Small semiconductor and analysis laboratories need to strip photoresist, clean small parts and activate surfaces without wet chemicals. They want a benchtop barrel plasma reactor: a cabinet with a horizontal chamber, loaded through a door at the front, that runs oxygen and CF4 at low pressure.

The operators are not RF specialists. They set gas, power and time and press a button. Runs at full power can last an hour. Samples must not pick up metal from the equipment, and the operator must be able to see the plasma. The chamber must come out for cleaning.

The pump and gas bottles stand behind the bench. The pump moves 345 L/min, has a KF25 flange and takes 8 A from the reactor through an IEC lead. Oxygen, CF4 and purge nitrogen arrive at 0.5 bar in 1/4 inch tube. Mains comes by an IEC C19 lead.

| Item | Target or limit |
|---|---|
| Yearly volume | 100 |
| Cost to build | at most €10,000 |
| Largest load | 190 mm diameter, 230 mm long |
| Size over everything that sticks out (W × D × H) | 500 × 660 × 850 mm |
| Mass | at most 65 kg |
| RF power | 450 W or more at 13.56 MHz |
| Mains | 100 V, 20 A, pump included |
| Gas flow | oxygen to 250, CF4 to 80 cc/min |
| Working pressure | 30 to 130 Pa |
| Pump-down | within 2 min, loose wafers undisturbed |
| Refill to room pressure | within 30 s |
| Door | opens 100° or more; released with at most 20 N |
| Pull on the door | 100 N with the chamber evacuated, 50 N when fully open |
| Safety | RF stops when the door or any cover is opened |
| Emission | CISPR 11, group 2, class A |

# The design

**What the vacuum and the load ask for**

A load 190 mm across and 230 long wants a barrel with some room round it. I take a bore of 215 and a depth of 305, of which the last 50 is a dome, so 255 mm has the full bore. That is about 10.5 L.

An aluminium chamber with electrodes inside would be cheaper, but the plasma would then touch metal. I choose fused quartz with the electrodes outside. The wall is 5 mm, and four rolled aluminium electrodes follow it at 3.5 mm. The upper pair is live and the lower pair earthed.

The lid is a quartz disc, so the operator sees the plasma through it and a window in the door. It seals on a mean diameter of about 232 mm, so the air presses with 0.101 × π/4 × 232² = 4.3 kN. Supported at a radius of 122, a 16 mm disc sees 1.19 × 0.101 × (122/16)² = 7 MPa, which is as much as I allow in quartz. At 12 mm it would be 12 MPa.

**Keeping 4.3 kN out of the hinges**

A lid fixed to the door would have to meet the seal square. The 5.3 mm O-ring is squeezed by only 1.1 mm (21%) when the lid is down, so a door 1 mm out of true would leave one side barely touching. I let the lid float instead. Its aluminium ring and stainless carrier slide on four studs in the door, with 2.5 mm of travel one way and 2.2 the other. Four springs press it on with about 25 N. The vacuum then pulls it flat onto a PTFE stop ring on the quartz flange, and the 4.3 kN never reaches the door.

If someone frees the latch and pulls the handle at 100 N under vacuum, the door takes up its play first at the two studs far from the hinges: 100 × 423/342 = 124 N, or 62 N each. The barrel passes this through its collar and six silicone pads to a steel ring in front of the frame, so no pipe stub carries it.

**Where everything goes**

The RF shield round the barrel is 406 mm wide over its flanges. Beside it, within 500 mm, a strip of 94 mm would remain for generator, meters, buttons and flowmeters, and the generator alone is 110 mm thick. So I stack: barrel and tuner above a steel deck, generator, valves and control board below. The door covers the upper half of the front and the control panel the lower. The cabinet is 438 × 520 × 760.

The barrel slides out through a keyhole in the front frame: a 276 mm hole for the 272 mm collar, with a 26 mm slot for the 21 mm manifolds. First the covers and hood come off, and the gas union, exhaust nut and flange ring are undone.

**RF without a specialist**

I buy a 500 W generator module. Two motor-driven air capacitors and a silvered coil match it to the electrodes, so nobody tunes by hand. Each motor turns its rotor through a coupler with 36 mm of solid PTFE, because the series capacitor's rotor is live.

Cradle, hood, baffle and tuner box are an aluminium shield, which the steel deck and the front frame complete. At the door, beryllium-copper fingers 3.8 mm high close a 3 mm gap onto a band of bare zinc, and a fine mesh covers the window. The upper fan draws air past the barrel and through the tuner box. At an estimated 24 L/s, 500 W warms that air by 500/(0.024 × 1.2 × 1005) = 17 K. I expect the barrel at about 140 °C in a long run, so the seals are FKM. That burns a hand at the open door, as a laboratory oven does: a hot-surface sign beside the handle warns of it, and the manual calls for heatproof gloves. A 60 °C thermostat on the hood stops the RF if cooling fails.

The door, both side covers and the top cover have interlock switches. The top cover's flanges hook under the side covers, so those must come off first, but unscrewed it can still lift 9.5 mm; its switch sits on a bracket inside the rear panel. With a side cover off the lower fan would turn bare, so a wire guard closes it.

**Pumping without blowing wafers about**

The pump moves 5.75 L/s. Straight onto 10.5 L, the pressure would fall to about a third every 1.8 s. So the pump first draws through a coiled capillary of 3 mm bore, and the control board opens the main valve after 30 s. Purge gas returns the same way. A valve in the capillary would let the chamber be isolated, but it adds a solenoid and a driver to a product with a cost ceiling, so it is left out, and the consequence below stays open.

The exhaust leaves by three 10 mm branches and then passages of 12 mm or more. A corrugated hose keeps the pump's shaking off the quartz. The gas and vent valves are bought cartridges with 2 mm seats.

**Making a hundred a year**

The cost ceiling and this volume rule out press tools. Nearly all structure is laser-cut and folded sheet: 2 mm steel for plinth, frames and deck, 1.5 mm for door and panel, 1 mm for covers. Covers of 2 mm would add 7 kg and leave 1 kg of the mass limit. Bends have an inside radius equal to the thickness, and most threads in the sheet are clinch nuts. Pins through pilot holes set the deck for spot welding, and coating follows, with earth contacts masked.

The lid ring, studs, pins and exhaust coupling are turned. The valve block, handle, latch and window bezel are milled. Barrel and disc come from a quartz blower. Generator, supply, capacitors, motors, valves, meters, switches, fans and hinges are bought.

**Order of assembly**

Weld and coat the frame. Fit feet, flange seats, cradle with electrodes, baffle, valve block and fans, then the tuner and its box. Slide in the barrel, screw on the flange ring and connect the exhaust. Add the control panel, built aside, then generator, supply, board and tubes. Leak-test the gas line before the hood closes over it. Hang the finished door, set the strike, and fit the top cover and then the side covers.

**Check against the brief**

- Volume: met; no piece needs its own press tool.
- Cost: not costed; to be priced against the €10,000 before release. Folded sheet, bought modules and the valveless capillary serve it.
- Load: met, 215 bore with 255 at full bore.
- Size: met, 451 × 608 × 762 over hinges, handle, pump flange and screw heads, of 500 × 660 × 850.
- Mass: met by estimate, 57 kg of 65; to be weighed.
- RF power: met, rated 500 W for 450.
- Mains: not shown. 900 W/100 V = 9 A, plus 8 A for the pump, fits 20 A only if the power factor is at least 9/12 = 0.75, which the generator's maker must confirm.
- Gas flow: met by the flowmeters' scales, 300 and 100 cc/min for 250 and 80.
- Working pressure: missed at full flow by estimate, and to be tested. I estimate 25 to 187 Pa over the scales with a metre of pump hose. At the brief's 330 of their 400 cc/min that is at least 187 × 330/400 = 154 Pa, so the exhaust must be widened; its bores are to be worked out, and the main valve will cost more.
- Pump-down and refill: to be tested; estimated at one minute and 17 s.
- Door angle: met, 120° for 100°.
- Door release: met by estimate with the hook greased, about 11 N of 20; to be measured. The hook holds about 27 N. At a friction of 0.35 that asks 0.35 × 27 × 57/45 = 12 N at the thumb key, and with its spring and the hook's offset I estimate 17 N. A key of 33 mm would let the handle be 12 mm shallower, but would ask 17 × 45/33 = 23 N. Dry, a thumb 38 mm from the pivot already needs 17 × 45/38 = 20 N, so the hook must be greased, which leaves about 11 N at the tip.
- Pull on the door: to be tested. Under vacuum each of two PTFE bushes passes its 62 N on a barb only 0.3 mm high. The lid carrier works out at 113 MPa and the door stay at about 130 MPa, both in stainless steel.
- RF stop: met at the door, by its switch. Missed in part at the side covers: unscrewed and pulled out at the rear edge alone, one gapes up to 3 × 472/44 = 32 mm before its switch opens. Those two must move to mid-depth. Missed in part at the top cover: unscrewed, it lifts 9.5 mm before its hooks catch. Lifted level, it opens the fourth switch within 3 mm. Lifted by the front edge alone, it rises only 9.5 × 40/442 = 0.9 mm at the switch, and the RF may stay on. The hood below it stays closed. The switch must move under the middle of the cover, where lifting any edge raises it by more than 4 mm.
- Emission: to be tested.
- Metal on samples: to be tested; purge gas returns past steel and aluminium, and may need its own filtered inlet.
- An hour at full power: to be tested; the barrel's 140 °C is an estimate.

Some weak spots stay open. The chamber cannot be shut off from a stopped pump, so the pump needs an anti-suckback valve and an inlet trap; the buyer must be asked for both. The vacuum gauge sits in the exhaust line and reads lower than the chamber while gas flows, so the difference must be measured and its set points corrected. The latch does not draw the door in; the operator pushes it shut against the fingers and springs, and whether that suits is a question for the buyer.

**A tight exhaust and misplaced switches**

The model that follows still lacks the wider exhaust and the new places for the side and top covers' switches that I call for above. They hold up its release.

design.py (build123d, millimetres) builds the pieces and their assembly, and ends with product, the parts list, where each made piece names the folder of its shop programs. Its other words: bodies: what moves as one, the first standing still; joins: how the copies of a body hold; joints: a tree, each at 0 in the pose drawn; flexible: thin and springy; stops: copies that meet at the end of a range; loops: pins that close a linkage; followers: pushed along until they touch; springs: their two ends; cables: drawn only; order: each copy with the way it comes from, and how far; show: about six seconds of the product at work; along: threaded on before the wire is fixed; bends: pressed aside as the other moves; in_place: wound, tied or threaded where it sits; yearly: how many are made in a year; spec: the ratings, loads, sizes and flows of such a product. Part 1 of 3:

FILE: design.py
"""Benchtop barrel plasma reactor, 500 W at 13.56 MHz."""
from math import cos, radians, sin, tan

from build123d import *


# Cabinet
WIDTH, DEPTH, HEIGHT = 438, 520, 760
FRAME_T, PAN_T, COVER_T, FILM_T = 2, 1.5, 1, 0.5
GAP = 0.25  # at folded corners and cover seams
M3_CLEAR, M4_CLEAR, M4_CLINCH = 3.4, 4.5, 5.4
PLINTH_Z, SKIRT = 29, 28
HAND_SLOT, HAND_SLOT_Y, HAND_SLOT_Z = (80, 16), (135, 440), 13
FRAME_Y, FRAME_FLANGE, COVER_LIP, COVER_EDGE = 48, 27, 20, 17
FRAME_W, FRAME_TOP = WIDTH - 2 * COVER_T, HEIGHT - COVER_T
FRAME_Z, BODY_Y, BODY_D = (PLINTH_Z + FRAME_TOP) / 2, (FRAME_Y + DEPTH) / 2, DEPTH - FRAME_Y
REAR_Y = DEPTH - FRAME_T
COVER_SCREW_Y = (FRAME_Y + COVER_EDGE, DEPTH - COVER_EDGE)
SIDE_SCREW_Z = [48 + 231 * i for i in range(4)]
TOP_SCREW_X = (-190, 0, 190)
TOP_HOOK = (12, 11)  # reach and drop of the top cover's flanges under the side covers
DECK_Z, DECK_W, DECK_FLANGE = 375, 430, 28
PILOT_D, PILOT_X, PILOT_Z = 4, (-190, 190), DECK_Z - 12  # pins through these holes set the deck in the frames for welding
FEET, SOLE = [(x, y) for x in (-165, 165) for y in (88, 470)], (26, 2)
RIB, RIB_L, RIB_HOLE, RIB_SCREW_X = 22, 400, 13, (-180, 0, 180)
COVER_SWITCH_Y, COVER_SWITCH_Z = 92, DECK_Z - 16  # near the screws, where the covers lie true
TOP_SWITCH_AT, TOP_SWITCH_Z = (-174, 480), FRAME_TOP - 3  # beside the tuner's box, which is lowered in past it

# Control panel: places as (x, height)
PANEL_Z, PANEL_H = 189.25, 319.5
PANEL_RIB_Z = [PANEL_Z + s * (PANEL_H / 2 - PAN_T) for s in (-1, 1)]
OVERLAY, OVERLAY_Z = (431, 268), 211.5
VENT, VENT_Z = (404, 6), (43, 57, 71)
METER, METER_AT, METER_STUDS = (76, 51), (-142, 303), (-46, 46)
TIMER, TIMER_AT = (42, 21), (68, 299)
STRIP, BUTTON, BUTTON_TRAVEL = (172, 25), 16, 2.5
BUTTON_AT = [(68 + 36.5 * i, 238.5) for i in range(-2, 3)]
DISPLAY, DISPLAY_AT = (54, 25), [(11.5, 178), (107.5, 178)]
DIAL_AT, TOGGLE_AT, TOGGLE_TILT = (82, 139.5), (-35, 169), 8
BREAKER, BREAKER_AT = (26, 48), (191, 116.5)
GAS_X, ROCKER, ROCKER_Z, ROCKER_TILT = (-177, -107), (12.7, 19), 99, 12
SIGHT, SIGHT_Z, NEEDLE_Z, FLOW_IN_Z = (25, 75), 179.5, 231, 130
PANEL_GRIP, BARB_ROOM = PAN_T + FILM_T, 1.5

# Door
DOOR_Z, DOOR_H, DOOR_D, DOOR_SWING = 560, 400, 45, 120
LINER_Y = DOOR_D - FRAME_T
DOOR_RIB_Z = [DOOR_Z + s * (DOOR_H / 2 - PAN_T) for s in (-1, 1)]
WINDOW, WINDOW_R, WINDOW_ROUND = (180, 158), 14, 4
GLAZING, BEZEL_T, BEZEL_HOLE, PANE_T, PANE_HOLE, MESH_T = (224, 202), 5, 7, 2, 9, 0.2
WINDOW_STUDS = [(x, y) for x in (-102, 102) for y in (-91, 91)]  # they face the lid's metal ring, clear of the bare quartz
HINGE_X, HINGE_Y, HINGE_Z = -225, 46.5, (430, 690)
LEAF_X, LEAF_HOLES, STILE_X, STILE_L = 22, (10, 31), PAN_T - WIDTH / 2, 346
BRAID_Z = {1: 620, -1: 500}  # the earth braid's screws in door and frame
STAY_AT, STAY_PIN_AT, STAY_W, STAY_T = (-80, 38), (175, 30), 18, 3  # its pivot on the panel, its pin in the door's slot
STAY_PIN_D, STAY_PIN_L, STAY_HEAD, STAY_SPACER, STAY_SHOE, WAVE_T = 8, 7.9, (13, 1.5), 4, 3.5, 0.5  # the pin leaves the wave washer room to spring on the coated door
PANEL_TOP = PANEL_Z + PANEL_H / 2
STAY_Z = PANEL_TOP + STAY_SPACER
HANDLE_X, HANDLE_Z, HANDLE_W, HANDLE_L, HANDLE_D = 198, 542, 20, 138, 60
HANDLE_BAR, HANDLE_GAP, HANDLE_R, HANDLE_EDGE, HANDLE_SCREWS = 10, 91, 3.5, 1, (-50, 50)
PIVOT_Y, PIVOT_Z, LATCH_T, LATCH_HEEL, LATCH_SWING = -5, 604, 8, 5, 7
KEY_L, KEY_H, KEY_SLOT_L = 45, 15.5, 55.5
PIN_DEPTH, LATCH_BORE = 17, 3.2
GASKET_AT, GASKET_L, GASKET_H, GASKET_T, FINGER_PITCH = 178, 320, 3.8, 0.1, 10  # the fingers touch the frame on a square of this half side
GASKET_LAND = 12  # the frame stays bare of paint in a band so wide under them
KEY_SPRING, KEY_SPRING_Y, KEY_SPRING_Z, KEY_SPRING_L, KEY_POCKET = (4.5, 0.5), -30, 593, 15, 6
STRIKE_TOP, STRIKE_SCREW_Z = 603, (574, 587)
DOOR_SWITCH_AT, SWITCH, SWITCH_TRAVEL = (196, 420), (16, 12), 3

# Chamber and lid
AXIS_Z, BORE, CHAMBER_L, WALL = DOOR_Z, 215, 305, 5
SEAL_Y, FLANGE_D, DOME = 37.5, 252, 50
SEAL_D, SEAL_CORD, GROOVE_D, GROOVE_W, GROOVE_DEPTH = 224, 5.3, 227, 7, 3.7  # the O-ring is stretched into a plain groove
HEADER_R, BRANCH_Y, EXHAUST_Y, STUB_END_Z, GAS_STUB_Y = 135, (110, 170, 230), 170, 392, 260
COLLAR_Y, COLLAR_D, COLLAR_T, PAD_T, PAD_ARC = FRAME_Y + FRAME_T, 272, 8, 2.4, 12  # the chamber is held by this collar, in six pads
CLAMP_D, CLAMP_R, CLAMP_GAP, SEAT_ARC, STANDOFF_D = 306, 146, 12, 140, 7.1
LID_D, LID_T, STOP_T, CUSHION_T = 270, 16, 0.5, 1
RING_D, RING_BORE, RING_LIP_D, RING_H, RING_LIP, RING_SCREW_R = 292, 272, 256, 20.5, 3.2, 141
STUD_R, STUD_D, STUD_L, LID_FLOAT = 166, 8, 35, (-2.5, 2.2)
BUSH_D, BUSH_BORE, BUSH_COLLAR, BUSH_SLIT, LID_SPRING = 11, 8.6, 2, 2.5, (14, 1)  # the play lets the lid tilt and settle flat
STUD_HEAD = SEAL_Y - (LINER_Y - STUD_L)
LID_SPRING_L = STUD_HEAD - BUSH_COLLAR

# Cradle, electrodes and tuner
SHELL_T, SHELL_R, SHELL_START, ELECTRODE_END = 1.5, 116, 15, 72
POST_X, POST_H, FOOT_X, LINK_T = 137, 30, 147, 1
ELECTRODE_L, POST_Y = 200, (110, 180, 250)
RAIL_Z, LINK_Z = AXIS_Z - POST_H / 2 - SHELL_T, AXIS_Z + POST_H / 2 + SHELL_T
CRADLE_Y, CRADLE_L, CRADLE_X, HOOD_X, BRIM_X, HOOD_Z = 201, 300, 123, 181, 203, 720
CRADLE_SCREWS = [(x, y) for x in (-90, 90) for y in (90, 306)]
HOOD_SCREWS = [(x, y) for x in (-193, 193) for y in (90, 306)]
BAFFLE_Y, BAFFLE_W, BAFFLE_SCREW_X, BAFFLE_FOOT_Y, BAFFLE_HEAD_Y = 352, 358, (-110, 110), 368, 328
AIR_SLOTS = [(x, y) for x in (-60, 60) for y in range(120, 281, 20)]
HOOD_SLOTS, THERMOSTAT_AT = [(0, y) for y in range(90, 311, 20)], (70, 300)
BOX_X, BOX_Y, BOX_BACK, BOX_TOP = 160, BAFFLE_Y + SHELL_T / 2, 492.5, 684  # the tuner's box, from the baffle to the fan
BOX_LIP_SCREWS, BOX_FOOT_SCREWS = [(x, z) for x in (-170, 170) for z in (440, 620)], [(-70, 481), (70, 481)]
TUNER_X, TUNER_Y, CAP_FEET, CAP_FOOT_H, MOTOR_SCREW_R = 70, 422, 76, 66, 15.5
COIL_R, COIL_PITCH, COIL_TURNS, COIL_LEG, COIL_TUBE = 40, 10, 7.5, 54, (6, 1)
LUG = (TUNER_X - COIL_PITCH * COIL_TURNS / 2, COIL_R)  # the capacitors' terminals, from their shafts
COUPLER_D, COUPLER_L, COUPLER_Z, SHAFT_D, SHAFT_IN = 24, 56, DECK_Z + 5, 6, 10
HUB_SEAT, HUB_TIGHT, HUB_EDGE, HUB_PIN_HOLE = 16, 0.08, 0.5, 4.2
HUB_D, HUB_BORE = HUB_SEAT + HUB_TIGHT, SHAFT_D + 0.05
HUB_Z = (SHAFT_IN / 2, COUPLER_L - SHAFT_IN / 2)  # the hubs' middles, from the coupler's lower end
DETECTOR_AT, GROMMETS = (-137, TUNER_Y), [(GAS_X[0], 395), (-185, 470), (190, 110)]

# Valve block and pipes
BLOCK_X, BLOCK_D, BLOCK_H, BLOCK_Z = (-105, 64), 82, 70, 215
VALVE_Y, INLET_Y, VENT_X, FEED_X = -25, -63, 42, (-85, -45)  # from the pump port
UPPER, SEAT, LOWER = -29, -36, -54  # levels below the block's top
ORIFICE, ORIFICE_Z, CAGE_D, CAGE_PORT = 2, UPPER + 2, 13, 4  # the gas and vent cartridges' own seat, in a cage under their thread
NOSE_SEAL, NOSE_GAP, NOSE_GROOVE = (7, 1.5), 0.2, (11, 1)  # an O-ring seals the cage on the floor of its bore
BLOCK_SCREWS = [(x, z) for x in (-97, 56) for z in (-8, -62)]
HOSE, HOSE_R, HOSE_TOP, HOSE_CUFF = (16, 0.6), 100, 332, 26
HOSE_RUN, HOSE_DROP = REAR_Y - BLOCK_D - 7 - EXHAUST_Y, HOSE_TOP - BLOCK_Z - UPPER
CAPILLARY, CAPILLARY_TURNS, CAPILLARY_LEG = (4, 0.5), 5.5, 45
CAPILLARY_R, CAPILLARY_PITCH = (UPPER - LOWER) / 2, (VALVE_Y - INLET_Y) / CAPILLARY_TURNS
COUPLING_Z, COUPLING_L, COUPLING_THREAD = 407, 83, 26
TUBE_D, TUBE_BORE, TEE_Y = 6.35, 4, 100  # 1/4 inch gas tube

# Lower bay
GENERATOR, GENERATOR_AT, COAX_AT = (230, 290, 110), (75, 275), (-100, 60)
SUPPLY, SUPPLY_AT = (97, 130, 38), (-146, 380)
RELAY, RELAY_AT, RELAY_HOLES, RELAY_BASE = (58, 45, 28), (60, 458), (-23.8, 23.8), 6  # the standard puck case, holes 47.6 apart
BOARD, BOARD_AT, BOARD_Z = (130, 190, 1.6), (-130, 200), PLINTH_Z + 10
BOARD_HOLES = [(x, y) for x in (-60, 60) for y in (-90, 0, 90)]
FAN_AT, FAN_HOLES = [(140, 280), (0, 615)], 105
FAN_DEEP, GUARD_T = 25, 1.6
INTAKE_SLOTS = [(x, z) for x in (-160, 160) for z in range(400, 491, 10)] + [(-160, z) for z in range(140, 321, 10)]
INLET, INLET_AT, OUTLET, OUTLET_AT = (36, 28), (170, 100), (32, 25), (115, 100)
REMOTE, REMOTE_AT, FUSE, FUSE_AT = (20, 20), (-160, 100), (14, 14), (75, 100)
PLAIN_BEND, SCREENED_BEND = 3.5, 5.5  # the cables' bend radii, in diameters
EARTH_AT, PANEL_EARTH_AT = [(195, 50), (170, 50)], (150, 110)  # the inlet's earth has the first stud to itself

STAND, HANG = (Align.CENTER, Align.CENTER, Align.MIN), (Align.CENTER, Align.CENTER, Align.MAX)


# Places whose z axis points the way they are named
def front(x, y, z): return Location((x, y, z), (90, 0, 0))
def rear(x, y, z): return Location((x, y, z), (-90, 0, 0))
def right(x, y, z): return Location((x, y, z), (0, 90, 0))
def left(x, y, z): return Location((x, y, z), (0, -90, 0))
def under(x, y, z): return Location((x, y, z), (180, 0, 0))
def on_panel(x, z, y=-FILM_T): return front(x, y, z)


def polar(r, angle):
    return r * cos(radians(angle)), r * sin(radians(angle))


def square(side, at=(0, 0)):
    return [(at[0] + i * side / 2, at[1] + j * side / 2) for i in (-1, 1) for j in (-1, 1)]


def unit_screws(size, at=(0, 0)):
    """Fixing holes under a cased unit."""
    return [(at[0] + i * (size[0] / 2 - 10), at[1] + j * (size[1] / 2 - 10)) for i in (-1, 1) for j in (-1, 1)]


def rib_screws(rib_z):
    return [(x, z) for x in RIB_SCREW_X for z in (rib_z[0] + RIB_HOLE, rib_z[1] - RIB_HOLE)]


def leaf_screws(way):
    return [(HINGE_X + LEAF_X, z + way * h) for z in HINGE_Z for h in LEAF_HOLES]


def hinge_side_screws(way):
    """The leaves' screws and the earth braid's, in the door (1) or the frame (-1)."""
    return leaf_screws(way) + [(HINGE_X + LEAF_X, BRAID_Z[way])]


HINGE, STAY = Vector(HINGE_X, HINGE_Y), Vector(STAY_PIN_AT) - Vector(STAY_AT)
OPEN_PIVOT = HINGE + (Vector(STAY_AT) - HINGE).rotate(Axis.Z, DOOR_SWING)  # as the open door sees it
SLOT_END = OPEN_PIVOT.X + (STAY.length ** 2 - (OPEN_PIVOT.Y - STAY_PIN_AT[1]) ** 2) ** 0.5  # the pin's place with the door open
SLOT_L, SLOT_X = STAY_PIN_AT[0] + 3 - SLOT_END + STAY_PIN_D, (STAY_PIN_AT[0] + 3 + SLOT_END) / 2


DIAGONALS = (45, 135, 225, 315)
LID_STUDS = [polar(STUD_R, a) for a in DIAGONALS]
RING_SCREWS = [polar(RING_SCREW_R, a) for a in DIAGONALS]
POSTS = [(x, y) for x in (-POST_X, POST_X) for y in POST_Y]
CLAMP_ANGLES = range(0, 360, 60)
CLAMP_SCREWS = [polar(CLAMP_R, a) for a in CLAMP_ANGLES]
TUNERS = [(-TUNER_X, TUNER_Y), (TUNER_X, TUNER_Y)]
CAP_SCREWS = [p for at in TUNERS for p in square(CAP_FEET, at)]
MOTOR_SCREWS = [(x + s * MOTOR_SCREW_R, y) for x, y in TUNERS for s in (-1, 1)]
DETECTOR_SCREWS = [(DETECTOR_AT[0], DETECTOR_AT[1] + s * 24) for s in (-1, 1)]
FAN_SCREWS = [p for at in FAN_AT for p in square(FAN_HOLES, at)]
UNIT_SCREWS = unit_screws(GENERATOR, GENERATOR_AT) + unit_screws(SUPPLY, SUPPLY_AT)
RELAY_SCREWS = [(RELAY_AT[0] + x, RELAY_AT[1]) for x in RELAY_HOLES]
STANDOFFS = [(BOARD_AT[0] + x, BOARD_AT[1] + y) for x, y in BOARD_HOLES]
SMALL_VALVE_X = (*FEED_X, VENT_X)
LINK_LUG = (TUNER_X + LUG[0], TUNER_Y - LUG[1])

# Sockets on the control board, in rows: name, series and number of pins. Like plugs serve like circuits, so a swapped lead damages nothing
PIN_PITCH, SOCKET_GAP, SOCKETS = {"VH": 3.96, "XH": 2.5, "PH": 2, "KK": 2.54}, 7.5, {}
for row_y, row in (
        (-86, {"output": "XH3", "stop": "XH3", "timer": "VH4", "pump": "VH3", "power": "VH3", "gas 2 switch": "PH2", "gas 1 switch": "PH2", "toggle": "PH5"}),
        (-72, {"meter": "XH6", "counter": "XH5", "forward": "XH4", "reflected": "XH4",
               "door": "PH2", "right cover": "PH2", "left cover": "PH2", "thermostat": "PH2", "dial": "PH3"}),
        (72, {"detector": "PH4", "remote": "PH3", "fan 2": "KK2", "fan 1": "KK2", "load": "XH2", "tune": "XH2", "generator": "PH6", "top cover": "PH2"}),
        (86, {"supply": "VH2", "gas 2 valve": "XH2", "gas 1 valve": "XH2", "main valve": "XH2", "vent valve": "XH2", "pump relay": "XH2", "air switch": "PH2"})):
    pin_x = -52
    for socket_name, plug in row.items():
        series, pins = plug[:2], int(plug[2:])
        SOCKETS[socket_name] = (pin_x, row_y, series, pins)
        pin_x += PIN_PITCH[series] * (pins - 1) + SOCKET_GAP


# Features shared by several pieces
def drill(d, places, depth=None):
    with Locations(*places):
        Hole(d / 2, depth)


def tap(d, pitch, places, depth, drilled):
    drill(d, places, depth)
    drill(d - pitch, places, drilled)


def block(size, places, align=STAND, mode=Mode.ADD):
    with Locations(*places):
        Box(*size, align=align, mode=mode)


def boss(d, h, places, align=STAND, mode=Mode.ADD):
    with Locations(*places):
        Cylinder(d / 2, h, align=align, mode=mode)


def prism(size, r, height):
    with BuildPart() as p:
        with BuildSketch():
            SlotOverall(*size) if 2 * r == size[1] else RectangleRounded(*size, r)
        extrude(amount=height / 2, both=True)
    return p.part


def cut_out(size, r, places, depth=5):
    tool = prism(size, r, 2 * depth)
    with Locations(*places):
        add(tool, mode=Mode.SUBTRACT)


def grille(x, y):
    """Slots over a 120 mm fan."""
    for i in range(-6, 7):
        cut_out((round(2 * (58 ** 2 - (8.5 * i) ** 2) ** 0.5) - 6, 6), 3, [(x, y + 8.5 * i)])


def hexagon(af, h):
    with BuildPart() as p:
        with BuildSketch():
            RegularPolygon(af / 2, 6, major_radius=False)
        extrude(amount=h)
    return p.part


def turned(*profile):
    """A round piece from its (diameter, z) outline."""
    with BuildPart() as p:
        with BuildSketch(Plane.XZ):
            Polygon(*[(d / 2, z) for d, z in profile], align=None)
        revolve(axis=Axis.Z)
    return p.part


def ring(outer, inner, h):
    return turned((inner, 0), (outer, 0), (outer, h), (inner, h))


def folded(points, t, length):
    """Sheet along y, folded on an inside radius of t; the points are its middle line in x and z."""
    with BuildPart() as p:
        with BuildSketch(Plane.XZ):
            with BuildLine():
                FilletPolyline(*points, radius=1.5 * t)
            trace(line_width=t)
        extrude(amount=length / 2, both=True)
    return p.part


def pan(w, d, h, t, closed=False):
    """A folded tray, its outer face on z = 0 and four flanges toward -z; closed corners lap."""
    with BuildPart() as p:
        for across, length, turn in ((w, d, 0), (d, w, 90)):
            a = (across - t) / 2
            add(folded([(-a, -h), (-a, -t / 2), (a, -t / 2), (a, -h)], t, length - 4 * t), rotation=(0, 0, turn))
        if closed:  # each corner keeps a small bend relief
            block((t, d, h - 2 * t), [(s * (w - t) / 2, 0, -h) for s in (-1, 1)])
            block((w - 2 * t - 2 * GAP, t, h - 2 * t), [(0, s * (d - t) / 2, -h) for s in (-1, 1)])
    return p.part


def swept(path, d, wall, frenet=False):
    with BuildPart() as p:
        with BuildSketch(Plane(path @ 0, z_dir=path % 0)):
            Circle(d / 2)
            Circle(d / 2 - wall, mode=Mode.SUBTRACT)
        sweep(path=path, is_frenet=frenet)
    return p.part


def coiled(r, pitch, turns, leg, tube):
    """Tube wound about z, both legs pointing to -y."""
    with BuildLine() as path:
        Line((r, -leg, 0), (r, 0, 0))
        winding = Helix(pitch, pitch * turns, r)
        Line(winding @ 1, (-r, -leg, pitch * turns))
    return swept(path.wire(), *tube, frenet=True)


# Cabinet
def make_plinth():
    with BuildPart() as p:
        add(pan(WIDTH, DEPTH, SKIRT, FRAME_T, closed=True))
        with Locations((0, -DEPTH / 2)):
            cut_out(HAND_SLOT, 5, [right(0, y, HAND_SLOT_Z - PLINTH_Z) * Rot(0, 0, 90) for y in HAND_SLOT_Y], WIDTH)
            drill(6.6, FEET)
            drill(M4_CLEAR, UNIT_SCREWS)
            drill(M4_CLINCH, RELAY_SCREWS)
            drill(4.2, STANDOFFS)
    return p.part


def frame():
    """Front frame and rear panel: a tray with clinch nuts in its flanges for the covers."""
    with BuildPart() as p:
        add(pan(FRAME_W, FRAME_TOP - PLINTH_Z, FRAME_FLANGE, FRAME_T))
        drill(M4_CLINCH, [right(0, z - FRAME_Z, -COVER_EDGE) for z in SIDE_SCREW_Z])
        drill(M4_CLINCH, [rear(x, FRAME_TOP - FRAME_Z, -COVER_EDGE) for x in TOP_SCREW_X], 5)
        drill(PILOT_D, [(x, PILOT_Z - FRAME_Z) for x in PILOT_X], 5)
    return p.part


def make_front_frame():
    """The chamber slides in and out through a keyhole, which also centres it."""
    top, bottom = AXIS_Z + HEADER_R + 14, STUB_END_Z - 3
    with BuildPart() as p:
        add(frame())
        with Locations((0, -FRAME_Z)):
            drill(COLLAR_D + 4, [(0, AXIS_Z)])
            cut_out((26, top - bottom), 5, [(0, (top + bottom) / 2)])
            drill(STANDOFF_D, [(x, AXIS_Z + z) for x, z in CLAMP_SCREWS], 5)
            cut_out((400, 262), 10, [(0, PANEL_Z)])
            cut_out((11, 28), 2, [(HANDLE_X, PIVOT_Z + 5)])
            cut_out(SWITCH, 0.3, [DOOR_SWITCH_AT])
            drill(M4_CLEAR, rib_screws(PANEL_RIB_Z), 5)
            drill(M4_CLINCH, hinge_side_screws(-1) + [(HANDLE_X, z) for z in STRIKE_SCREW_Z], 5)
    return p.part

def make_rear_panel():
    with BuildPart() as p:
        add(frame(), rotation=(0, 180, 0))
        with Locations((0, -FRAME_Z)):
            for at in FAN_AT:
                grille(*at)
            cut_out((60, 6), 3, INTAKE_SLOTS)
            drill(5.5, FAN_SCREWS, 5)
            drill(36, [(0, BLOCK_Z + LOWER)], 5)
            drill(20, [(x, BLOCK_Z + UPPER) for x in SMALL_VALVE_X], 5)
            drill(M4_CLEAR, [(x, BLOCK_Z + z) for x, z in BLOCK_SCREWS], 5)
            for size, at in ((INLET, INLET_AT), (OUTLET, OUTLET_AT), (FUSE, FUSE_AT), (REMOTE, REMOTE_AT)):
                cut_out(size, 0.3, [at])
    return p.part

def make_deck():
    with BuildPart() as p:
        add(pan(DECK_W, BODY_D - 2 * FRAME_T, DECK_FLANGE, FRAME_T))
        cut_out(SWITCH, 0.3, [right(0, COVER_SWITCH_Y - BODY_Y, COVER_SWITCH_Z - DECK_Z) * Rot(0, 0, 90)], WIDTH)
        drill(PILOT_D, [front(x, 0, PILOT_Z - DECK_Z) for x in PILOT_X])
        with Locations((0, -BODY_Y)):
            drill(40, [(0, EXHAUST_Y)])
            cut_out((50, 6), 3, AIR_SLOTS)
            drill(20, GROMMETS + [DETECTOR_AT])
            drill(12.5, TUNERS)
            drill(M4_CLEAR, CRADLE_SCREWS + CAP_SCREWS + DETECTOR_SCREWS + BOX_FOOT_SCREWS)
            drill(M3_CLEAR, MOTOR_SCREWS)
            drill(M4_CLINCH, [(x, BAFFLE_FOOT_Y) for x in BAFFLE_SCREW_X])
    return p.part


def make_side_cover():
    t = COVER_T
    with BuildPart() as p:
        add(folded([(-t / 2, PLINTH_Z + GAP - HEIGHT), (-t / 2, -t / 2), (-COVER_LIP, -t / 2)], t, BODY_D))
        drill(M4_CLEAR, [right(0, y - BODY_Y, z - HEIGHT) for y in COVER_SCREW_Y for z in SIDE_SCREW_Z])
    return p.part


def make_top_cover():
    """Its flanges hook under the side covers, so it comes off only after these have opened their interlocks."""
    t, w, between = COVER_T, WIDTH - 2 * (COVER_LIP + GAP), BODY_D - 2 * FRAME_FLANGE - 6
    a, (toe, drop) = (w - t) / 2, TOP_HOOK
    with BuildPart() as p:
        Box(w, BODY_D, t, align=HANG)
        cut_out((6 * t, between + 4 * t), t, [(-w / 2, 0), (w / 2, 0)])
        add(folded([(-a - toe, -drop), (-a, -drop), (-a, -t / 2), (a, -t / 2), (a, -drop), (a + toe, -drop)], t, between))
        drill(M4_CLEAR, [(x, y - BODY_Y) for x in TOP_SCREW_X for y in COVER_SCREW_Y])
    return p.part


def make_switch_bracket():  # a shelf for the top cover's interlock switch; its leg is welded inside the rear panel
    t = FRAME_T
    with BuildPart() as p:
        add(folded([(t / 2, -20), (t / 2, -t / 2), (52, -t / 2)], t, 20))
        cut_out(SWITCH, 0.3, [(REAR_Y - TOP_SWITCH_AT[1], 0)])
    return p.part


def angle_rib(length, nuts, leg=RIB):
    """An angle with clinch nuts in one leg; the other is welded inside a pan's flange."""
    t = FRAME_T
    with BuildPart() as p:
        add(folded([(RIB, t / 2), (t / 2, t / 2), (t / 2, leg)], t, length))
        drill(M4_CLINCH, nuts)
    return p.part


def make_rib(leg=RIB): return angle_rib(RIB_L, [(RIB_HOLE, y) for y in RIB_SCREW_X], leg)
def make_stile(): return angle_rib(STILE_L, [(x - STILE_X, z - DOOR_Z) for x, z in hinge_side_screws(1)])  # carries the hinges


def make_pivot_rib():
    with BuildPart() as p:
        add(make_rib())
        drill(M4_CLEAR, [right(0, STAY_AT[0], FRAME_Y - STAY_AT[1])])
    return p.part


def make_slotted_rib():  # the slot's inner end stops the door
    w = STAY_PIN_D + 0.5
    with BuildPart() as p:
        add(make_rib(36))
        cut_out((SLOT_L, w), w / 2, [right(0, -SLOT_X, LINER_Y - STAY_PIN_AT[1]) * Rot(0, 0, 90)])
    return p.part


def control_holes(spare=0):
    """Openings that the panel and its overlay share; the overlay's spare room lets the barbs pass."""
    cut_out(METER, 1, [METER_AT])
    cut_out(SIGHT, 1, [(x, SIGHT_Z) for x in GAS_X])
    for size, places in ((TIMER, [TIMER_AT]), ((BUTTON, BUTTON), BUTTON_AT), (DISPLAY, DISPLAY_AT),
                         (BREAKER, [BREAKER_AT]), (ROCKER, [(x, ROCKER_Z) for x in GAS_X])):
        cut_out([side + spare for side in size], 0.3, places)
    drill(12.2, [(x, NEEDLE_Z) for x in GAS_X])
    drill(16.2, [DIAL_AT])
    drill(5 + spare / 3, [TOGGLE_AT])


def make_control_panel():
    with BuildPart() as p:
        add(pan(WIDTH, PANEL_H, FRAME_Y, PAN_T, closed=True))
        drill(M4_CLEAR, [rear(STAY_AT[0], PANEL_H / 2, -STAY_AT[1])], 5)
        with Locations((0, -PANEL_Z)):
            cut_out(VENT, VENT[1] / 2, [(0, z) for z in VENT_Z])
            control_holes()
    return p.part


def make_overlay():
    with BuildPart() as p:
        with BuildSketch():
            RectangleRounded(*OVERLAY, 2)
        extrude(amount=FILM_T)
        with Locations((0, -OVERLAY_Z)):
            control_holes(BARB_ROOM)
    return p.part


def make_button_strip():
    with BuildPart() as p:
        with BuildSketch():
            RectangleRounded(*STRIP, 1)
        extrude(amount=FILM_T)
        cut_out([BUTTON + BARB_ROOM] * 2, 0.3, [(x - BUTTON_AT[2][0], 0) for x, _ in BUTTON_AT])
    return p.part


# Door
def make_door():
    with BuildPart() as p:
        add(pan(WIDTH, DOOR_H, DOOR_D, PAN_T, closed=True))
        cut_out([side + 2 * WINDOW_ROUND for side in WINDOW], WINDOW_R + WINDOW_ROUND, [(0, 0)])
        cut_out((SLOT_L + 2, 10), 5, [front(SLOT_X, -DOOR_H / 2, -STAY_PIN_AT[1])])  # clears the stay's pin
        with Locations((HANDLE_X, -DOOR_Z)):
            cut_out((LATCH_T + 1, 16), 0.5, [(0, PIVOT_Z + 0.5)])
            drill(M4_CLEAR, [(0, HANDLE_Z + z) for z in HANDLE_SCREWS])
    return p.part


def make_warning_sign():
    with BuildPart() as p:
        with BuildSketch() as s:
            Polygon((-25, 0), (25, 0), (0, 43.3), align=None)
            fillet(s.vertices(), 3)
        extrude(amount=FILM_T)
    return p.part


def make_door_liner():  # unpainted, for the contact fingers
    with BuildPart() as p:
        with BuildSketch():
            RectangleRounded(WIDTH - 2 * PAN_T - 1, DOOR_H - 2 * PAN_T - 1, 2)
            Circle(CLAMP_D / 2 + 2, mode=Mode.SUBTRACT)
        extrude(amount=FRAME_T)
        drill(M4_CLEAR, LID_STUDS)
        with Locations((0, -DOOR_Z)):
            cut_out((10, 26), 2, [(HANDLE_X, PIVOT_Z + 4)])
            cut_out((12, 26), 2, [(HINGE_X + LEAF_X, z - 6 * way) for way, z in BRAID_Z.items()])  # room for the earth braid's terminals
            drill(M4_CLEAR, rib_screws(DOOR_RIB_Z) + leaf_screws(1))
    return p.part


def glazing(t, opening=None, hole=PANE_HOLE):
    with BuildPart() as p:
        with BuildSketch():
            RectangleRounded(*GLAZING, 10)
            if opening:
                RectangleRounded(*opening, WINDOW_R, mode=Mode.SUBTRACT)
        extrude(amount=-t)
        drill(hole, WINDOW_STUDS)
    return p.part


def make_window_bezel():
    with BuildPart() as p:
        add(glazing(BEZEL_T, WINDOW, BEZEL_HOLE))
        fillet(max(p.faces().sort_by(Axis.Z)[-1].inner_wires(), key=lambda w: w.length).edges(), WINDOW_ROUND)
    return p.part


def make_window_pane(): return glazing(PANE_T)
def make_window_mesh(): return glazing(MESH_T, hole=M4_CLEAR)
def make_window_retainer(): return glazing(PAN_T, [side + 6 for side in WINDOW], 5)  # earths the mesh through the studs


def make_door_gasket():  # one of four strips of contact fingers; bent 0.8, they press with 20 N in all
    t = GASKET_T
    with BuildPart() as p:
        with BuildSketch(Plane.XZ):
            Polygon((-16, 0), (-11, 0), (0, GASKET_H - t), (1.5, GASKET_H - 1 - t), (1.5, GASKET_H - 1), (0, GASKET_H), (-11, t), (-16, t), align=None)
        extrude(amount=GASKET_L / 2, both=True)
        with GridLocations(0, FINGER_PITCH, 1, GASKET_L // FINGER_PITCH - 1):
            Box(23, 1, 2 * GASKET_H + 1, mode=Mode.SUBTRACT)
    return p.part


def make_braid_lug():
    with BuildPart() as p:
        boss(8, 0.8, [(0, 0)])
        block((3, 10, 0.8), [(0, 5)])
        boss(4, 7, [rear(0, 8, 2.1)])
        drill(4.3, [(0, 0)])
    return p.part


def handle_side():
    with BuildSketch(Plane.YZ) as s:
        Rectangle(HANDLE_D, HANDLE_L, align=(Align.MAX, Align.CENTER))
        fillet(s.vertices().group_by(Axis.X)[0], 1.5)
        RectangleRounded(2 * (HANDLE_D - HANDLE_BAR), HANDLE_GAP, HANDLE_R, mode=Mode.SUBTRACT)
    return s.sketch


def make_handle():
    side = handle_side()
    with BuildPart() as p:
        extrude(side, amount=HANDLE_W / 2, both=True)
        fillet(p.faces().filter_by(Axis.X).edges(), HANDLE_EDGE)
        with Locations((0, 0, -HANDLE_Z)):
            floor = PIVOT_Z - LATCH_HEEL
            cut_out((LATCH_T + 0.2, 2 * KEY_SLOT_L), 3.2, [(0, 0, floor + 10)], 10)
            boss(KEY_POCKET, 10, [(0, KEY_SPRING_Y, KEY_SPRING_Z)], mode=Mode.SUBTRACT)
            drill(3, [left(-HANDLE_W / 2, PIVOT_Y, PIVOT_Z)], PIN_DEPTH)
        tap(4, 0.7, [rear(0, 0, z) for z in HANDLE_SCREWS], 12, 15)
    return p.part


def make_latch():
    """Thumb key in front of the pivot, hook behind it; the heel and the key's toe are its stops."""
    catch = FRAME_Y + 2 * FRAME_T - PIVOT_Y + 0.1
    toe = (KEY_L * sin(radians(LATCH_SWING)) - LATCH_HEEL) / cos(radians(LATCH_SWING))
    inside = [(14, 1), (catch, 1), (3, 6), (-5, 10)]
    with BuildPart() as p:
        with BuildSketch(Plane.YZ) as s:
            Polygon((-KEY_L, toe), (0, -LATCH_HEEL), (9, -LATCH_HEEL), *inside[:2], (catch, -3.5),
                    (catch + 1.5, -7), (catch + 3, -7), (catch + 20, 3), (catch + 20, 6), inside[2], (3, 10), inside[3],
                    (-5, KEY_H), (-KEY_L, KEY_H), align=None)
            fillet([v for v in s.vertices() if any((Vector(v) - Vector(c)).length < 0.01 for c in inside)], 2)
            fillet(s.vertices().group_by(Axis.Y)[-1], 1)
            Circle(LATCH_BORE / 2, mode=Mode.SUBTRACT)
        extrude(amount=LATCH_T / 2, both=True)
        boss(KEY_POCKET, 10, [(0, KEY_SPRING_Y - PIVOT_Y, KEY_SPRING_Z + KEY_SPRING_L - PIVOT_Z)], HANG, Mode.SUBTRACT)
    return p.part


def make_strike():  # slots let its height be set
    with BuildPart() as p:
        with BuildSketch():
            RectangleRounded(22, 36, 2, align=(Align.CENTER, Align.MAX))
        extrude(amount=FRAME_T)
        cut_out((7, M4_CLEAR), M4_CLEAR / 2, [Pos(0, z - STRIKE_TOP) * Rot(0, 0, 90) for z in STRIKE_SCREW_Z])
    return p.part


# The stay brakes and stops the door: a wave washer presses a nylon shoe on the door's underside, which drags with 5 to 10 N at the handle.
# An edge of it and its spacer shows in the gap under the door
def make_stay():
    with BuildPart() as p:
        with BuildSketch(), Locations((STAY.length / 2, 0)):
            SlotCenterToCenter(STAY.length, STAY_W)
        extrude(amount=STAY_T)
        drill(STAY_PIN_D + 0.3, [(0, 0)])
        drill(M4_CLEAR, [(STAY.length, 0)])
    return p.part


STAY_PIN = [(STAY_PIN_D, 0), (STAY_PIN_D, STAY_PIN_L), (STAY_HEAD[0], STAY_PIN_L), (STAY_HEAD[0], STAY_PIN_L + STAY_HEAD[1])]


def make_stay_pin(): return turned((4, 0), *STAY_PIN, (4, STAY_PIN[-1][1]))  # tapped M4


def hinge_leaf(way):
    face = -way * (FRAME_Y - DOOR_D) / 2 + way * 2.5
    with BuildPart() as p:
        with Locations((0, 0, way * 20)):
            Cylinder(5, 40)
        block((36, 2.5, 36), [(18, face - way * 1.25, way * 22)], Align.CENTER)
        with Locations(*[(rear if way > 0 else front)(LEAF_X, face, way * h) for h in LEAF_HOLES]):
            CounterSinkHole(M4_CLEAR / 2, 4.5, 5, 90)
        if way > 0:
            drill(6.1, [(0, 0)], 32)
        else:
            boss(6, 30, [(0, 0)])
    return p.part


def make_pin_leaf(): return hinge_leaf(-1)
def make_socket_leaf(): return hinge_leaf(1)


# Lid: z points from the seal face into the door
def make_lid_ring():
    with BuildPart() as p:
        add(turned((RING_BORE, 0), (RING_D, 0), (RING_D, RING_H), (RING_LIP_D, RING_H),
                   (RING_LIP_D, RING_H - RING_LIP), (RING_BORE, RING_H - RING_LIP)))
        tap(3, 0.5, [under(x, y, 0) for x, y in RING_SCREWS], 8, 10)
    return p.part


def make_lid_carrier():
    with BuildPart() as p:
        with BuildSketch():
            Circle(RING_D / 2)
            for angle in DIAGONALS[:2]:
                SlotCenterToCenter(2 * STUD_R, 24, rotation=angle)
            Circle(FLANGE_D / 2 + 4, mode=Mode.SUBTRACT)
        extrude(amount=-FRAME_T)
        drill(BUSH_D, LID_STUDS)
        drill(M3_CLEAR, RING_SCREWS)
    return p.part


LID_STUD = [(STUD_D - 1, 0), (STUD_D, 0.5), (STUD_D, STUD_L), (16, STUD_L), (16, STUD_L + 3)]
BUSH_END = STUD_HEAD + LID_FLOAT[0]
BARB_END = SEAL_Y + LID_FLOAT[1] - LINER_Y
LID_BUSH = [(BUSH_D - 0.4, BARB_END), (BUSH_D + 0.6, -FRAME_T - 0.1), (BUSH_D, -FRAME_T - 0.1), (BUSH_D, 0),
            (16, 0), (16, BUSH_COLLAR), (BUSH_D, BUSH_COLLAR), (BUSH_D, BUSH_END)]


def make_lid_stud():
    with BuildPart() as p:
        add(turned((0, 0), *LID_STUD, (0, STUD_L + 3)))
        tap(4, 0.7, [under(0, 0, 0)], 8, 11)
    return p.part


def make_lid_bush():  # slit, so that its barb snaps through the carrier
    with BuildPart() as p:
        add(turned((BUSH_BORE, BARB_END), *LID_BUSH, (BUSH_BORE, BUSH_END)))
        block((BUSH_D, BUSH_SLIT, BUSH_END - BARB_END), [(BUSH_D / 2, 0, BARB_END)], mode=Mode.SUBTRACT)
    return p.part


def make_lid(): return turned((0, 0), (LID_D, 0), (LID_D, LID_T), (0, LID_T))
def make_stop_ring(): return ring(RING_BORE - 0.4, FLANGE_D - 8, STOP_T)  # keeps quartz off quartz
def make_lid_cushion(): return ring(RING_BORE - 0.4, RING_LIP_D, CUSHION_T)
def make_lid_spring(): return ring(LID_SPRING[0], LID_SPRING[0] - 2 * LID_SPRING[1], LID_SPRING_L)
def make_key_spring(): return ring(KEY_SPRING[0], KEY_SPRING[0] - 2 * KEY_SPRING[1], KEY_SPRING_L)


# Chamber and electrodes: y is the chamber's axis
def make_chamber():
    r, straight = BORE / 2, CHAMBER_L - DOME
    branches = [(0, y - SEAL_Y, s * HEADER_R) for y in BRANCH_Y for s in (-1, 1)]
    with BuildPart() as p:
        for wall, mode in ((1, Mode.ADD), (0, Mode.SUBTRACT)):
            with BuildSketch():
                with Locations((0, straight)):
                    Ellipse(r + wall * WALL, DOME + wall * WALL)
                Rectangle(2 * (r + wall * WALL), straight, align=(Align.CENTER, Align.MIN))
                if wall:
                    Rectangle(FLANGE_D, COLLAR_Y - SEAL_Y, align=(Align.CENTER, Align.MIN))
                    with Locations((0, COLLAR_Y - SEAL_Y)):
                        Rectangle(COLLAR_D, COLLAR_T, align=(Align.CENTER, Align.MIN))
                split(bisect_by=Plane.YZ)
            revolve(axis=Axis.Y, mode=mode)
            boss(10 + 4 * wall, 2 * HEADER_R, [(x, y, z) for x, y, z in branches if z < 0], mode=mode)
            boss(16 + 5 * wall, 138 + 5 * wall, [rear(*b) for b in branches[2:4]], Align.CENTER, mode)
            boss(12 + 4 * wall, AXIS_Z - HEADER_R - STUB_END_Z, [branches[2]], HANG, mode)
            boss(TUBE_D if wall else TUBE_BORE, GAS_STUB_Y - BRANCH_Y[2], [rear(*branches[5])], mode=mode)
        chamfer(p.edges().group_by(Axis.Z)[0].sort_by(SortBy.RADIUS)[-1], 0.8)  # leads the stub into its O-ring
        with BuildSketch(), Locations(((GROOVE_D + GROOVE_W) / 2, 0)):
            RectangleRounded(GROOVE_W, 2 * GROOVE_DEPTH, 0.8)
        revolve(axis=Axis.Y, mode=Mode.SUBTRACT)
    return p.part


def make_flange_pad():  # rubber channel on the collar's rim, squeezed a sixth
    r, inner = COLLAR_D / 2, FLANGE_D / 2 + 1
    with BuildPart() as p:
        with BuildSketch(Plane.XZ):
            Polygon((inner, -PAD_T), (r + PAD_T, -PAD_T), (r + PAD_T, COLLAR_T + PAD_T), (inner, COLLAR_T + PAD_T),
                    (inner, COLLAR_T), (r, COLLAR_T), (r, 0), (inner, 0), align=None)
        revolve(axis=Axis.Z, revolution_arc=PAD_ARC)
    return p.part


def make_flange_ring():  # in front of the collar: it takes a pull on the door under vacuum
    with BuildPart() as p:
        add(ring(CLAMP_D, FLANGE_D + 4, FRAME_T))
        drill(M4_CLEAR, CLAMP_SCREWS)
    return p.part

def make_flange_seat():  # behind the collar, left and right; the manifolds pass between the two
    with BuildPart() as p:
        with BuildSketch():
            with BuildLine():
                CenterArc((0, 0), (CLAMP_D + FLANGE_D) / 4, -SEAT_ARC / 2, SEAT_ARC)
            trace(line_width=(CLAMP_D - FLANGE_D) / 2)
        extrude(amount=FRAME_T)
        drill(M4_CLEAR, [at for at in CLAMP_SCREWS if at[0] > 0])
    return p.part


def make_electrode():  # sheet rolled round the chamber from a flat foot
    r, z = SHELL_R + SHELL_T / 2, (POST_H + SHELL_T) / 2
    start = polar(r, SHELL_START)
    knee = (start[0] + (start[1] - z) * tan(radians(SHELL_START)), z)
    with BuildPart() as p:
        with BuildSketch(Plane.XZ):
            with BuildLine():
                FilletPolyline((FOOT_X, z), knee, start, radius=1.5 * SHELL_T)
                CenterArc((0, 0), r, SHELL_START, ELECTRODE_END - SHELL_START)
            trace(line_width=SHELL_T)
        extrude(amount=ELECTRODE_L / 2, both=True)
        drill(M4_CLEAR, [(POST_X, y - POST_Y[1]) for y in POST_Y])
    return p.part


def hat(x, rise):
    t = SHELL_T / 2
    return folded([(-BRIM_X, t), (-x, t), (-x, rise - t), (x, rise - t), (x, t), (BRIM_X, t)], SHELL_T, CRADLE_L)

def make_cradle():  # lower half of the RF shield
    with BuildPart() as p:
        add(hat(CRADLE_X, RAIL_Z - DECK_Z), rotation=(0, 180, 0))
        with Locations((0, -CRADLE_Y)):
            block((CLAMP_D + 6, 2 * CLAMP_GAP + 12, 160), [(0, FRAME_Y)], Align.CENTER, Mode.SUBTRACT)  # clears collar and seats
            drill(40, [(0, EXHAUST_Y)])
            cut_out((50, 6), 3, AIR_SLOTS, RAIL_Z)
            drill(M4_CLEAR, POSTS)
            drill(M4_CLINCH, CRADLE_SCREWS + HOOD_SCREWS)
    return p.part


def make_hood():  # upper half of the RF shield
    with BuildPart() as p:
        add(hat(HOOD_X, HOOD_Z - RAIL_Z))
        with Locations((0, -CRADLE_Y)):
            cut_out((70, 6), 3, HOOD_SLOTS, HOOD_Z)
            drill(M4_CLEAR, HOOD_SCREWS + [(x, BAFFLE_HEAD_Y) for x in BAFFLE_SCREW_X])
            drill(M4_CLINCH, [THERMOSTAT_AT])
    return p.part


def make_baffle():  # back of the RF shield and front of the tuner's box
    t, top = SHELL_T / 2, HOOD_Z - SHELL_T - DECK_Z
    foot, head = BAFFLE_FOOT_Y - BAFFLE_Y, BAFFLE_HEAD_Y - BAFFLE_Y
    with BuildPart() as p:
        add(folded([(foot + 8, t), (0, t), (0, top - t), (head - 8, top - t)], SHELL_T, BAFFLE_W), rotation=(0, 0, 90))
        drill(M4_CLEAR, [(x, foot) for x in BAFFLE_SCREW_X])
        drill(M4_CLINCH, [(x, head) for x in BAFFLE_SCREW_X])
        drill(M4_CLINCH, [front(x, 0, z - DECK_Z) for x, z in BOX_LIP_SCREWS])
        drill(12, [front(0, 0, AXIS_Z + HEADER_R - DECK_Z)])
        cut_out((2 * BOX_X - 10, 30), 5, [front(0, 0, LINK_Z - DECK_Z)])  # for the RF link and the cooling air
    return p.part


def make_tuner_box():  # closes the tuner in and ducts the fan to the chamber; z points aft, y down
    t, d, h = SHELL_T, BOX_BACK - BOX_Y, BOX_TOP - DECK_Z
    x, y, back, middle = BOX_X - t / 2, (h - t) / 2, d - t / 2, (BOX_TOP + DECK_Z) / 2
    with BuildPart() as p:
        add(folded([(-BOX_X - 18, t / 2), (-x, t / 2), (-x, back), (x, back), (x, t / 2), (BOX_X + 18, t / 2)], t, h - 4 * t))
        add(folded([(-y, GAP), (-y, back), (y, back), (y, d - 20)], t, 2 * BOX_X - 4 * t), rotation=(0, 0, 90))
        with Locations((0, middle, d)):
            grille(FAN_AT[1][0], -FAN_AT[1][1])
        drill(M4_CLEAR, [(x, middle - z) for x, z in BOX_LIP_SCREWS])
        drill(M4_CLINCH, [rear(x, h / 2, y - BOX_Y) for x, y in BOX_FOOT_SCREWS], 5)
    return p.part


def make_thermostat():  # opens the interlock chain if the fan fails
    with BuildPart() as p:
        boss(4, 6, [(0, 0)], HANG)
        add(hexagon(17, 3))
        boss(16, 12, [(0, 0)])
        block((0.8, 4.8, 6), [(-3, 0, 12), (3, 0, 12)])
    return p.part


def make_post():
    with BuildPart() as p:
        boss(13, POST_H, [(0, 0)])
        drill(4, [(0, 0, 0), (0, 0, POST_H)], 11)
    return p.part


def make_rf_link():  # feeds both upper electrodes, 12 clear of the shield
    y, w = BAFFLE_Y + 12 - POST_Y[2], 12
    lug = (LINK_LUG[0], LINK_LUG[1] - POST_Y[2])
    with BuildPart() as p:
        with BuildSketch():
            with BuildLine():
                FilletPolyline((-POST_X, 0), (-POST_X, y), (POST_X, y), (POST_X, 0), radius=w)
                Line((lug[0], y), lug)
            trace(line_width=w)
            with Locations((-POST_X, 0), (POST_X, 0), lug):
                Circle(w / 2)
                Circle(M4_CLEAR / 2, mode=Mode.SUBTRACT)
        extrude(amount=LINK_T)
    return p.part


# Tuner: a shunt and a series capacitor, each turned by a gear motor, and a 3.2 uH coil
def make_coil(): return coiled(COIL_R, COIL_PITCH, COIL_TURNS, COIL_LEG, COIL_TUBE)


def make_coupler():  # 36 mm of solid PTFE lie between the live rotor and the motor's shaft
    with BuildPart() as p:
        boss(COUPLER_D, COUPLER_L, [(0, 0)])
        boss(HUB_SEAT, SHAFT_IN, [(0, 0, z) for z in HUB_Z], Align.CENTER, Mode.SUBTRACT)
        boss(HUB_PIN_HOLE, COUPLER_D, [left(0, 0, z) for z in HUB_Z], mode=Mode.SUBTRACT)
    return p.part


def make_coupler_hub():  # its set screw bears on the shaft's flat, and pins the hub through the coupler's wall
    with BuildPart() as p:
        Cylinder(HUB_D / 2, SHAFT_IN)
        Hole(HUB_BORE / 2)
        chamfer(p.edges().filter_by(GeomType.CIRCLE), HUB_EDGE)
        drill(4, [left(0, 0, 0)])  # tapped M4 in both walls, so that it goes in either way
    return p.part


def make_capacitor():
    top = LINK_Z - DECK_Z
    with BuildPart() as p:
        boss(13, CAP_FOOT_H, square(CAP_FEET))
        block((96, 96, 6), [(0, 0, CAP_FOOT_H), (0, 0, top - 16)])
        boss(6, top - CAP_FOOT_H - 22, [(x, y, CAP_FOOT_H + 6) for x, y in square(CAP_FEET + 8)])
        block((46, 90, 1), [(-29, 0, z) for z in range(CAP_FOOT_H + 22, 175, 16)])
        boss(10, 10, [(*LUG, top - 10), (-LUG[0], LUG[1], top - 10)])
        drill(SHAFT_D + 0.1, [(0, 0)])
        drill(COIL_TUBE[0] + 0.1, [(*LUG, top)], 8)
        drill(4, square(CAP_FEET) + [(-LUG[0], LUG[1], top)], 10)
    return p.part


def make_rotor():
    end, top = COUPLER_Z + COUPLER_L - SHAFT_IN - DECK_Z, LINK_Z - DECK_Z - 10
    with BuildPart() as p:
        with BuildSketch(*[Plane.XY.offset(z) for z in range(CAP_FOOT_H + 14, 175, 16)]):
            Circle(42)
            split(bisect_by=Plane.XZ)
        extrude(amount=1)
        boss(SHAFT_D, top - end, [(0, 0, end)])
        boss(10, top - CAP_FOOT_H - 12.2, [(0, 0, CAP_FOOT_H + 6.1)])
        block((2, 6, SHAFT_IN), [(-3.5, 0, end)], mode=Mode.SUBTRACT)
    return p.part


def make_motor():
    with BuildPart() as p:
        add(turned((0, 4), (12, 4), (12, 0), (37, 0), (37, -24), (33, -24), (33, -56), (0, -56)))
        block((0.5, 3, 5), [(-10, 0, -61), (10, 0, -61)])
        drill(SHAFT_D + 0.1, [(0, 0)], 12)
        drill(3, [(-MOTOR_SCREW_R, 0), (MOTOR_SCREW_R, 0)], 6)
    return p.part


def make_motor_shaft():
    start = COUPLER_Z - DECK_Z + FRAME_T
    with BuildPart() as p:
        boss(SHAFT_D, start + SHAFT_IN + 12, [(0, 0, -12)])
        block((2, 6, SHAFT_IN), [(-3.5, 0, start)], mode=Mode.SUBTRACT)
    return p.part


def make_detector():  # hangs under the deck; only its output reaches into the tuner's box
    with BuildPart() as p:
        block((44, 60, 30), [(0, 0)], HANG)
        boss(16, 20, [(0, 0, -30)], HANG)  # type N socket
        boss(6, 10, [(0, 0)])
        drill(4, [(0, y - DETECTOR_AT[1]) for _, y in DETECTOR_SCREWS], 8)
    return p.part


# Gas and vacuum
# Bores of the valve block: face, places (x, y, z), thread, pitch, thread depth, core depth, passage, its depth
PORTS = [
    ("top", [(0, VALVE_Y, 0)], 30, 1.5, 13, -SEAT, 12, 6 - LOWER),  # main valve
    ("top", [(x, VALVE_Y, 0) for x in SMALL_VALVE_X], 16, 1.5, 13, -SEAT, 6, 3 - LOWER),  # gas and vent valves
    ("top", [(0, INLET_Y, 0)], 10, 1, 9, 12, 6, -UPPER),  # atmosphere switch
    ("top", [(VENT_X, INLET_Y, 0)], 16, 1.5, 11, 14, 6, 4 - UPPER),  # sensor
    ("front", [(0, -BLOCK_D, UPPER)], 22, 1.5, 14, 18, 12, BLOCK_D + VALVE_Y - 8),  # from the chamber
    ("front", [(x, -BLOCK_D, LOWER) for x in FEED_X], 10, 1, 9, 12, 6, BLOCK_D + VALVE_Y + 4),  # to the flowmeters
    ("rear", [(0, 0, LOWER)], 22, 1.5, 14, 17, 12, 7 - VALVE_Y),  # pump
    ("rear", [(x, 0, UPPER) for x in SMALL_VALVE_X], 10, 1, 9, 12, 6, -VALVE_Y),  # gas and purge inlets
    ("rear", [(x, 0, z) for x, z in BLOCK_SCREWS], 4, 0.7, 8, 11, 0, 0),  # fixing
    ("right", [(BLOCK_X[1], VALVE_Y, LOWER), (BLOCK_X[1], INLET_Y, UPPER)], 10, 1, 9, 12, 6, BLOCK_X[1]),  # capillary
]


def make_valve_block():
    facing = {"top": Pos, "front": front, "rear": rear, "right": right}
    with BuildPart() as p:
        block((BLOCK_X[1] - BLOCK_X[0], BLOCK_D, BLOCK_H), [(sum(BLOCK_X) / 2, -BLOCK_D / 2)], HANG)
        for face, points, d, pitch, depth, core, passage, deep in PORTS:
            places = [facing[face](*at) for at in points]
            tap(d, pitch, places, depth, core)
            if passage:
                drill(passage, places, deep)
    return p.part


def solenoid(thread, plunger, lift):
    with BuildPart() as p:
        boss(thread, 10, [(0, 0)], HANG)
        add(hexagon(thread + 6, 8))
        boss(thread + 12, thread + 26, [(0, 0, 8)])
        block((0.8, 6.3, 8), [(s * 5, 0, thread + 34) for s in (-1, 1)])
        drill(plunger + 0.1, [(0, 0)], 20 + lift)
    return p.part


def plunger(d, seat=SEAT):
    return turned((0, seat), (d, seat), (d, 20), (0, 20))


def make_gas_valve():  # the seat is small and raised, so that the coil lifts the plunger against vacuum; it also limits the purge
    nose, floor = SEAT + NOSE_GAP, UPPER - CAGE_PORT / 2 - 1
    with BuildPart() as p:
        add(solenoid(16, 10, 2))
        add(turned((ORIFICE, nose), (CAGE_D, nose), (CAGE_D, -10), (10.1, -10), (10.1, floor),
                   (2 * ORIFICE, floor), (ORIFICE + 0.6, ORIFICE_Z), (ORIFICE, ORIFICE_Z)))
        boss(CAGE_PORT, CAGE_D, [rear(0, CAGE_PORT, UPPER), front(0, -CAGE_PORT, UPPER)], mode=Mode.SUBTRACT)
        with Locations((0, 0, nose)):
            add(ring(NOSE_GROOVE[0], NOSE_SEAL[0], NOSE_GROOVE[1]), mode=Mode.SUBTRACT)
    return p.part


def make_main_valve(): return solenoid(30, 18, 5)
def make_main_plunger(): return plunger(18)
def make_gas_plunger(): return plunger(10, ORIFICE_Z)


def fitting(thread, af, tube, bore, stud, length):
    """A compression fitting with its nut; the tube's end lies 7 above the shoulder."""
    with BuildPart() as p:
        boss(thread, stud, [(0, 0)], HANG)
        boss(af - 2, length, [(0, 0)])
        with Locations((0, 0, 0), (0, 0, length - 11)):
            add(hexagon(af, 6))
        drill(bore, [(0, 0)])
        drill(tube, [(0, 0, length)], length - 7)
    return p.part


def make_gas_fitting(): return fitting(10, 14, TUBE_D, TUBE_BORE, 7, 22)
def make_capillary_fitting(): return fitting(10, 14, CAPILLARY[0], CAPILLARY[0] - 2 * CAPILLARY[1], 7, 22)
def make_pipe_fitting(): return fitting(22, 27, HOSE[0], 12, 12, 26)


def make_pump_port():  # ISO 2861 KF25: flange 40 with a 15 degree back, centring recess 26.2
    with BuildPart() as p:
        add(turned((14, -12), (22, -12), (22, 0), (28, 0), (28, 25.4), (40, 27), (40, 30), (26.2, 30), (26.2, 27.5), (14, 27.5)))
        add(hexagon(30, 8))
        drill(14, [(0, 0)])
    return p.part
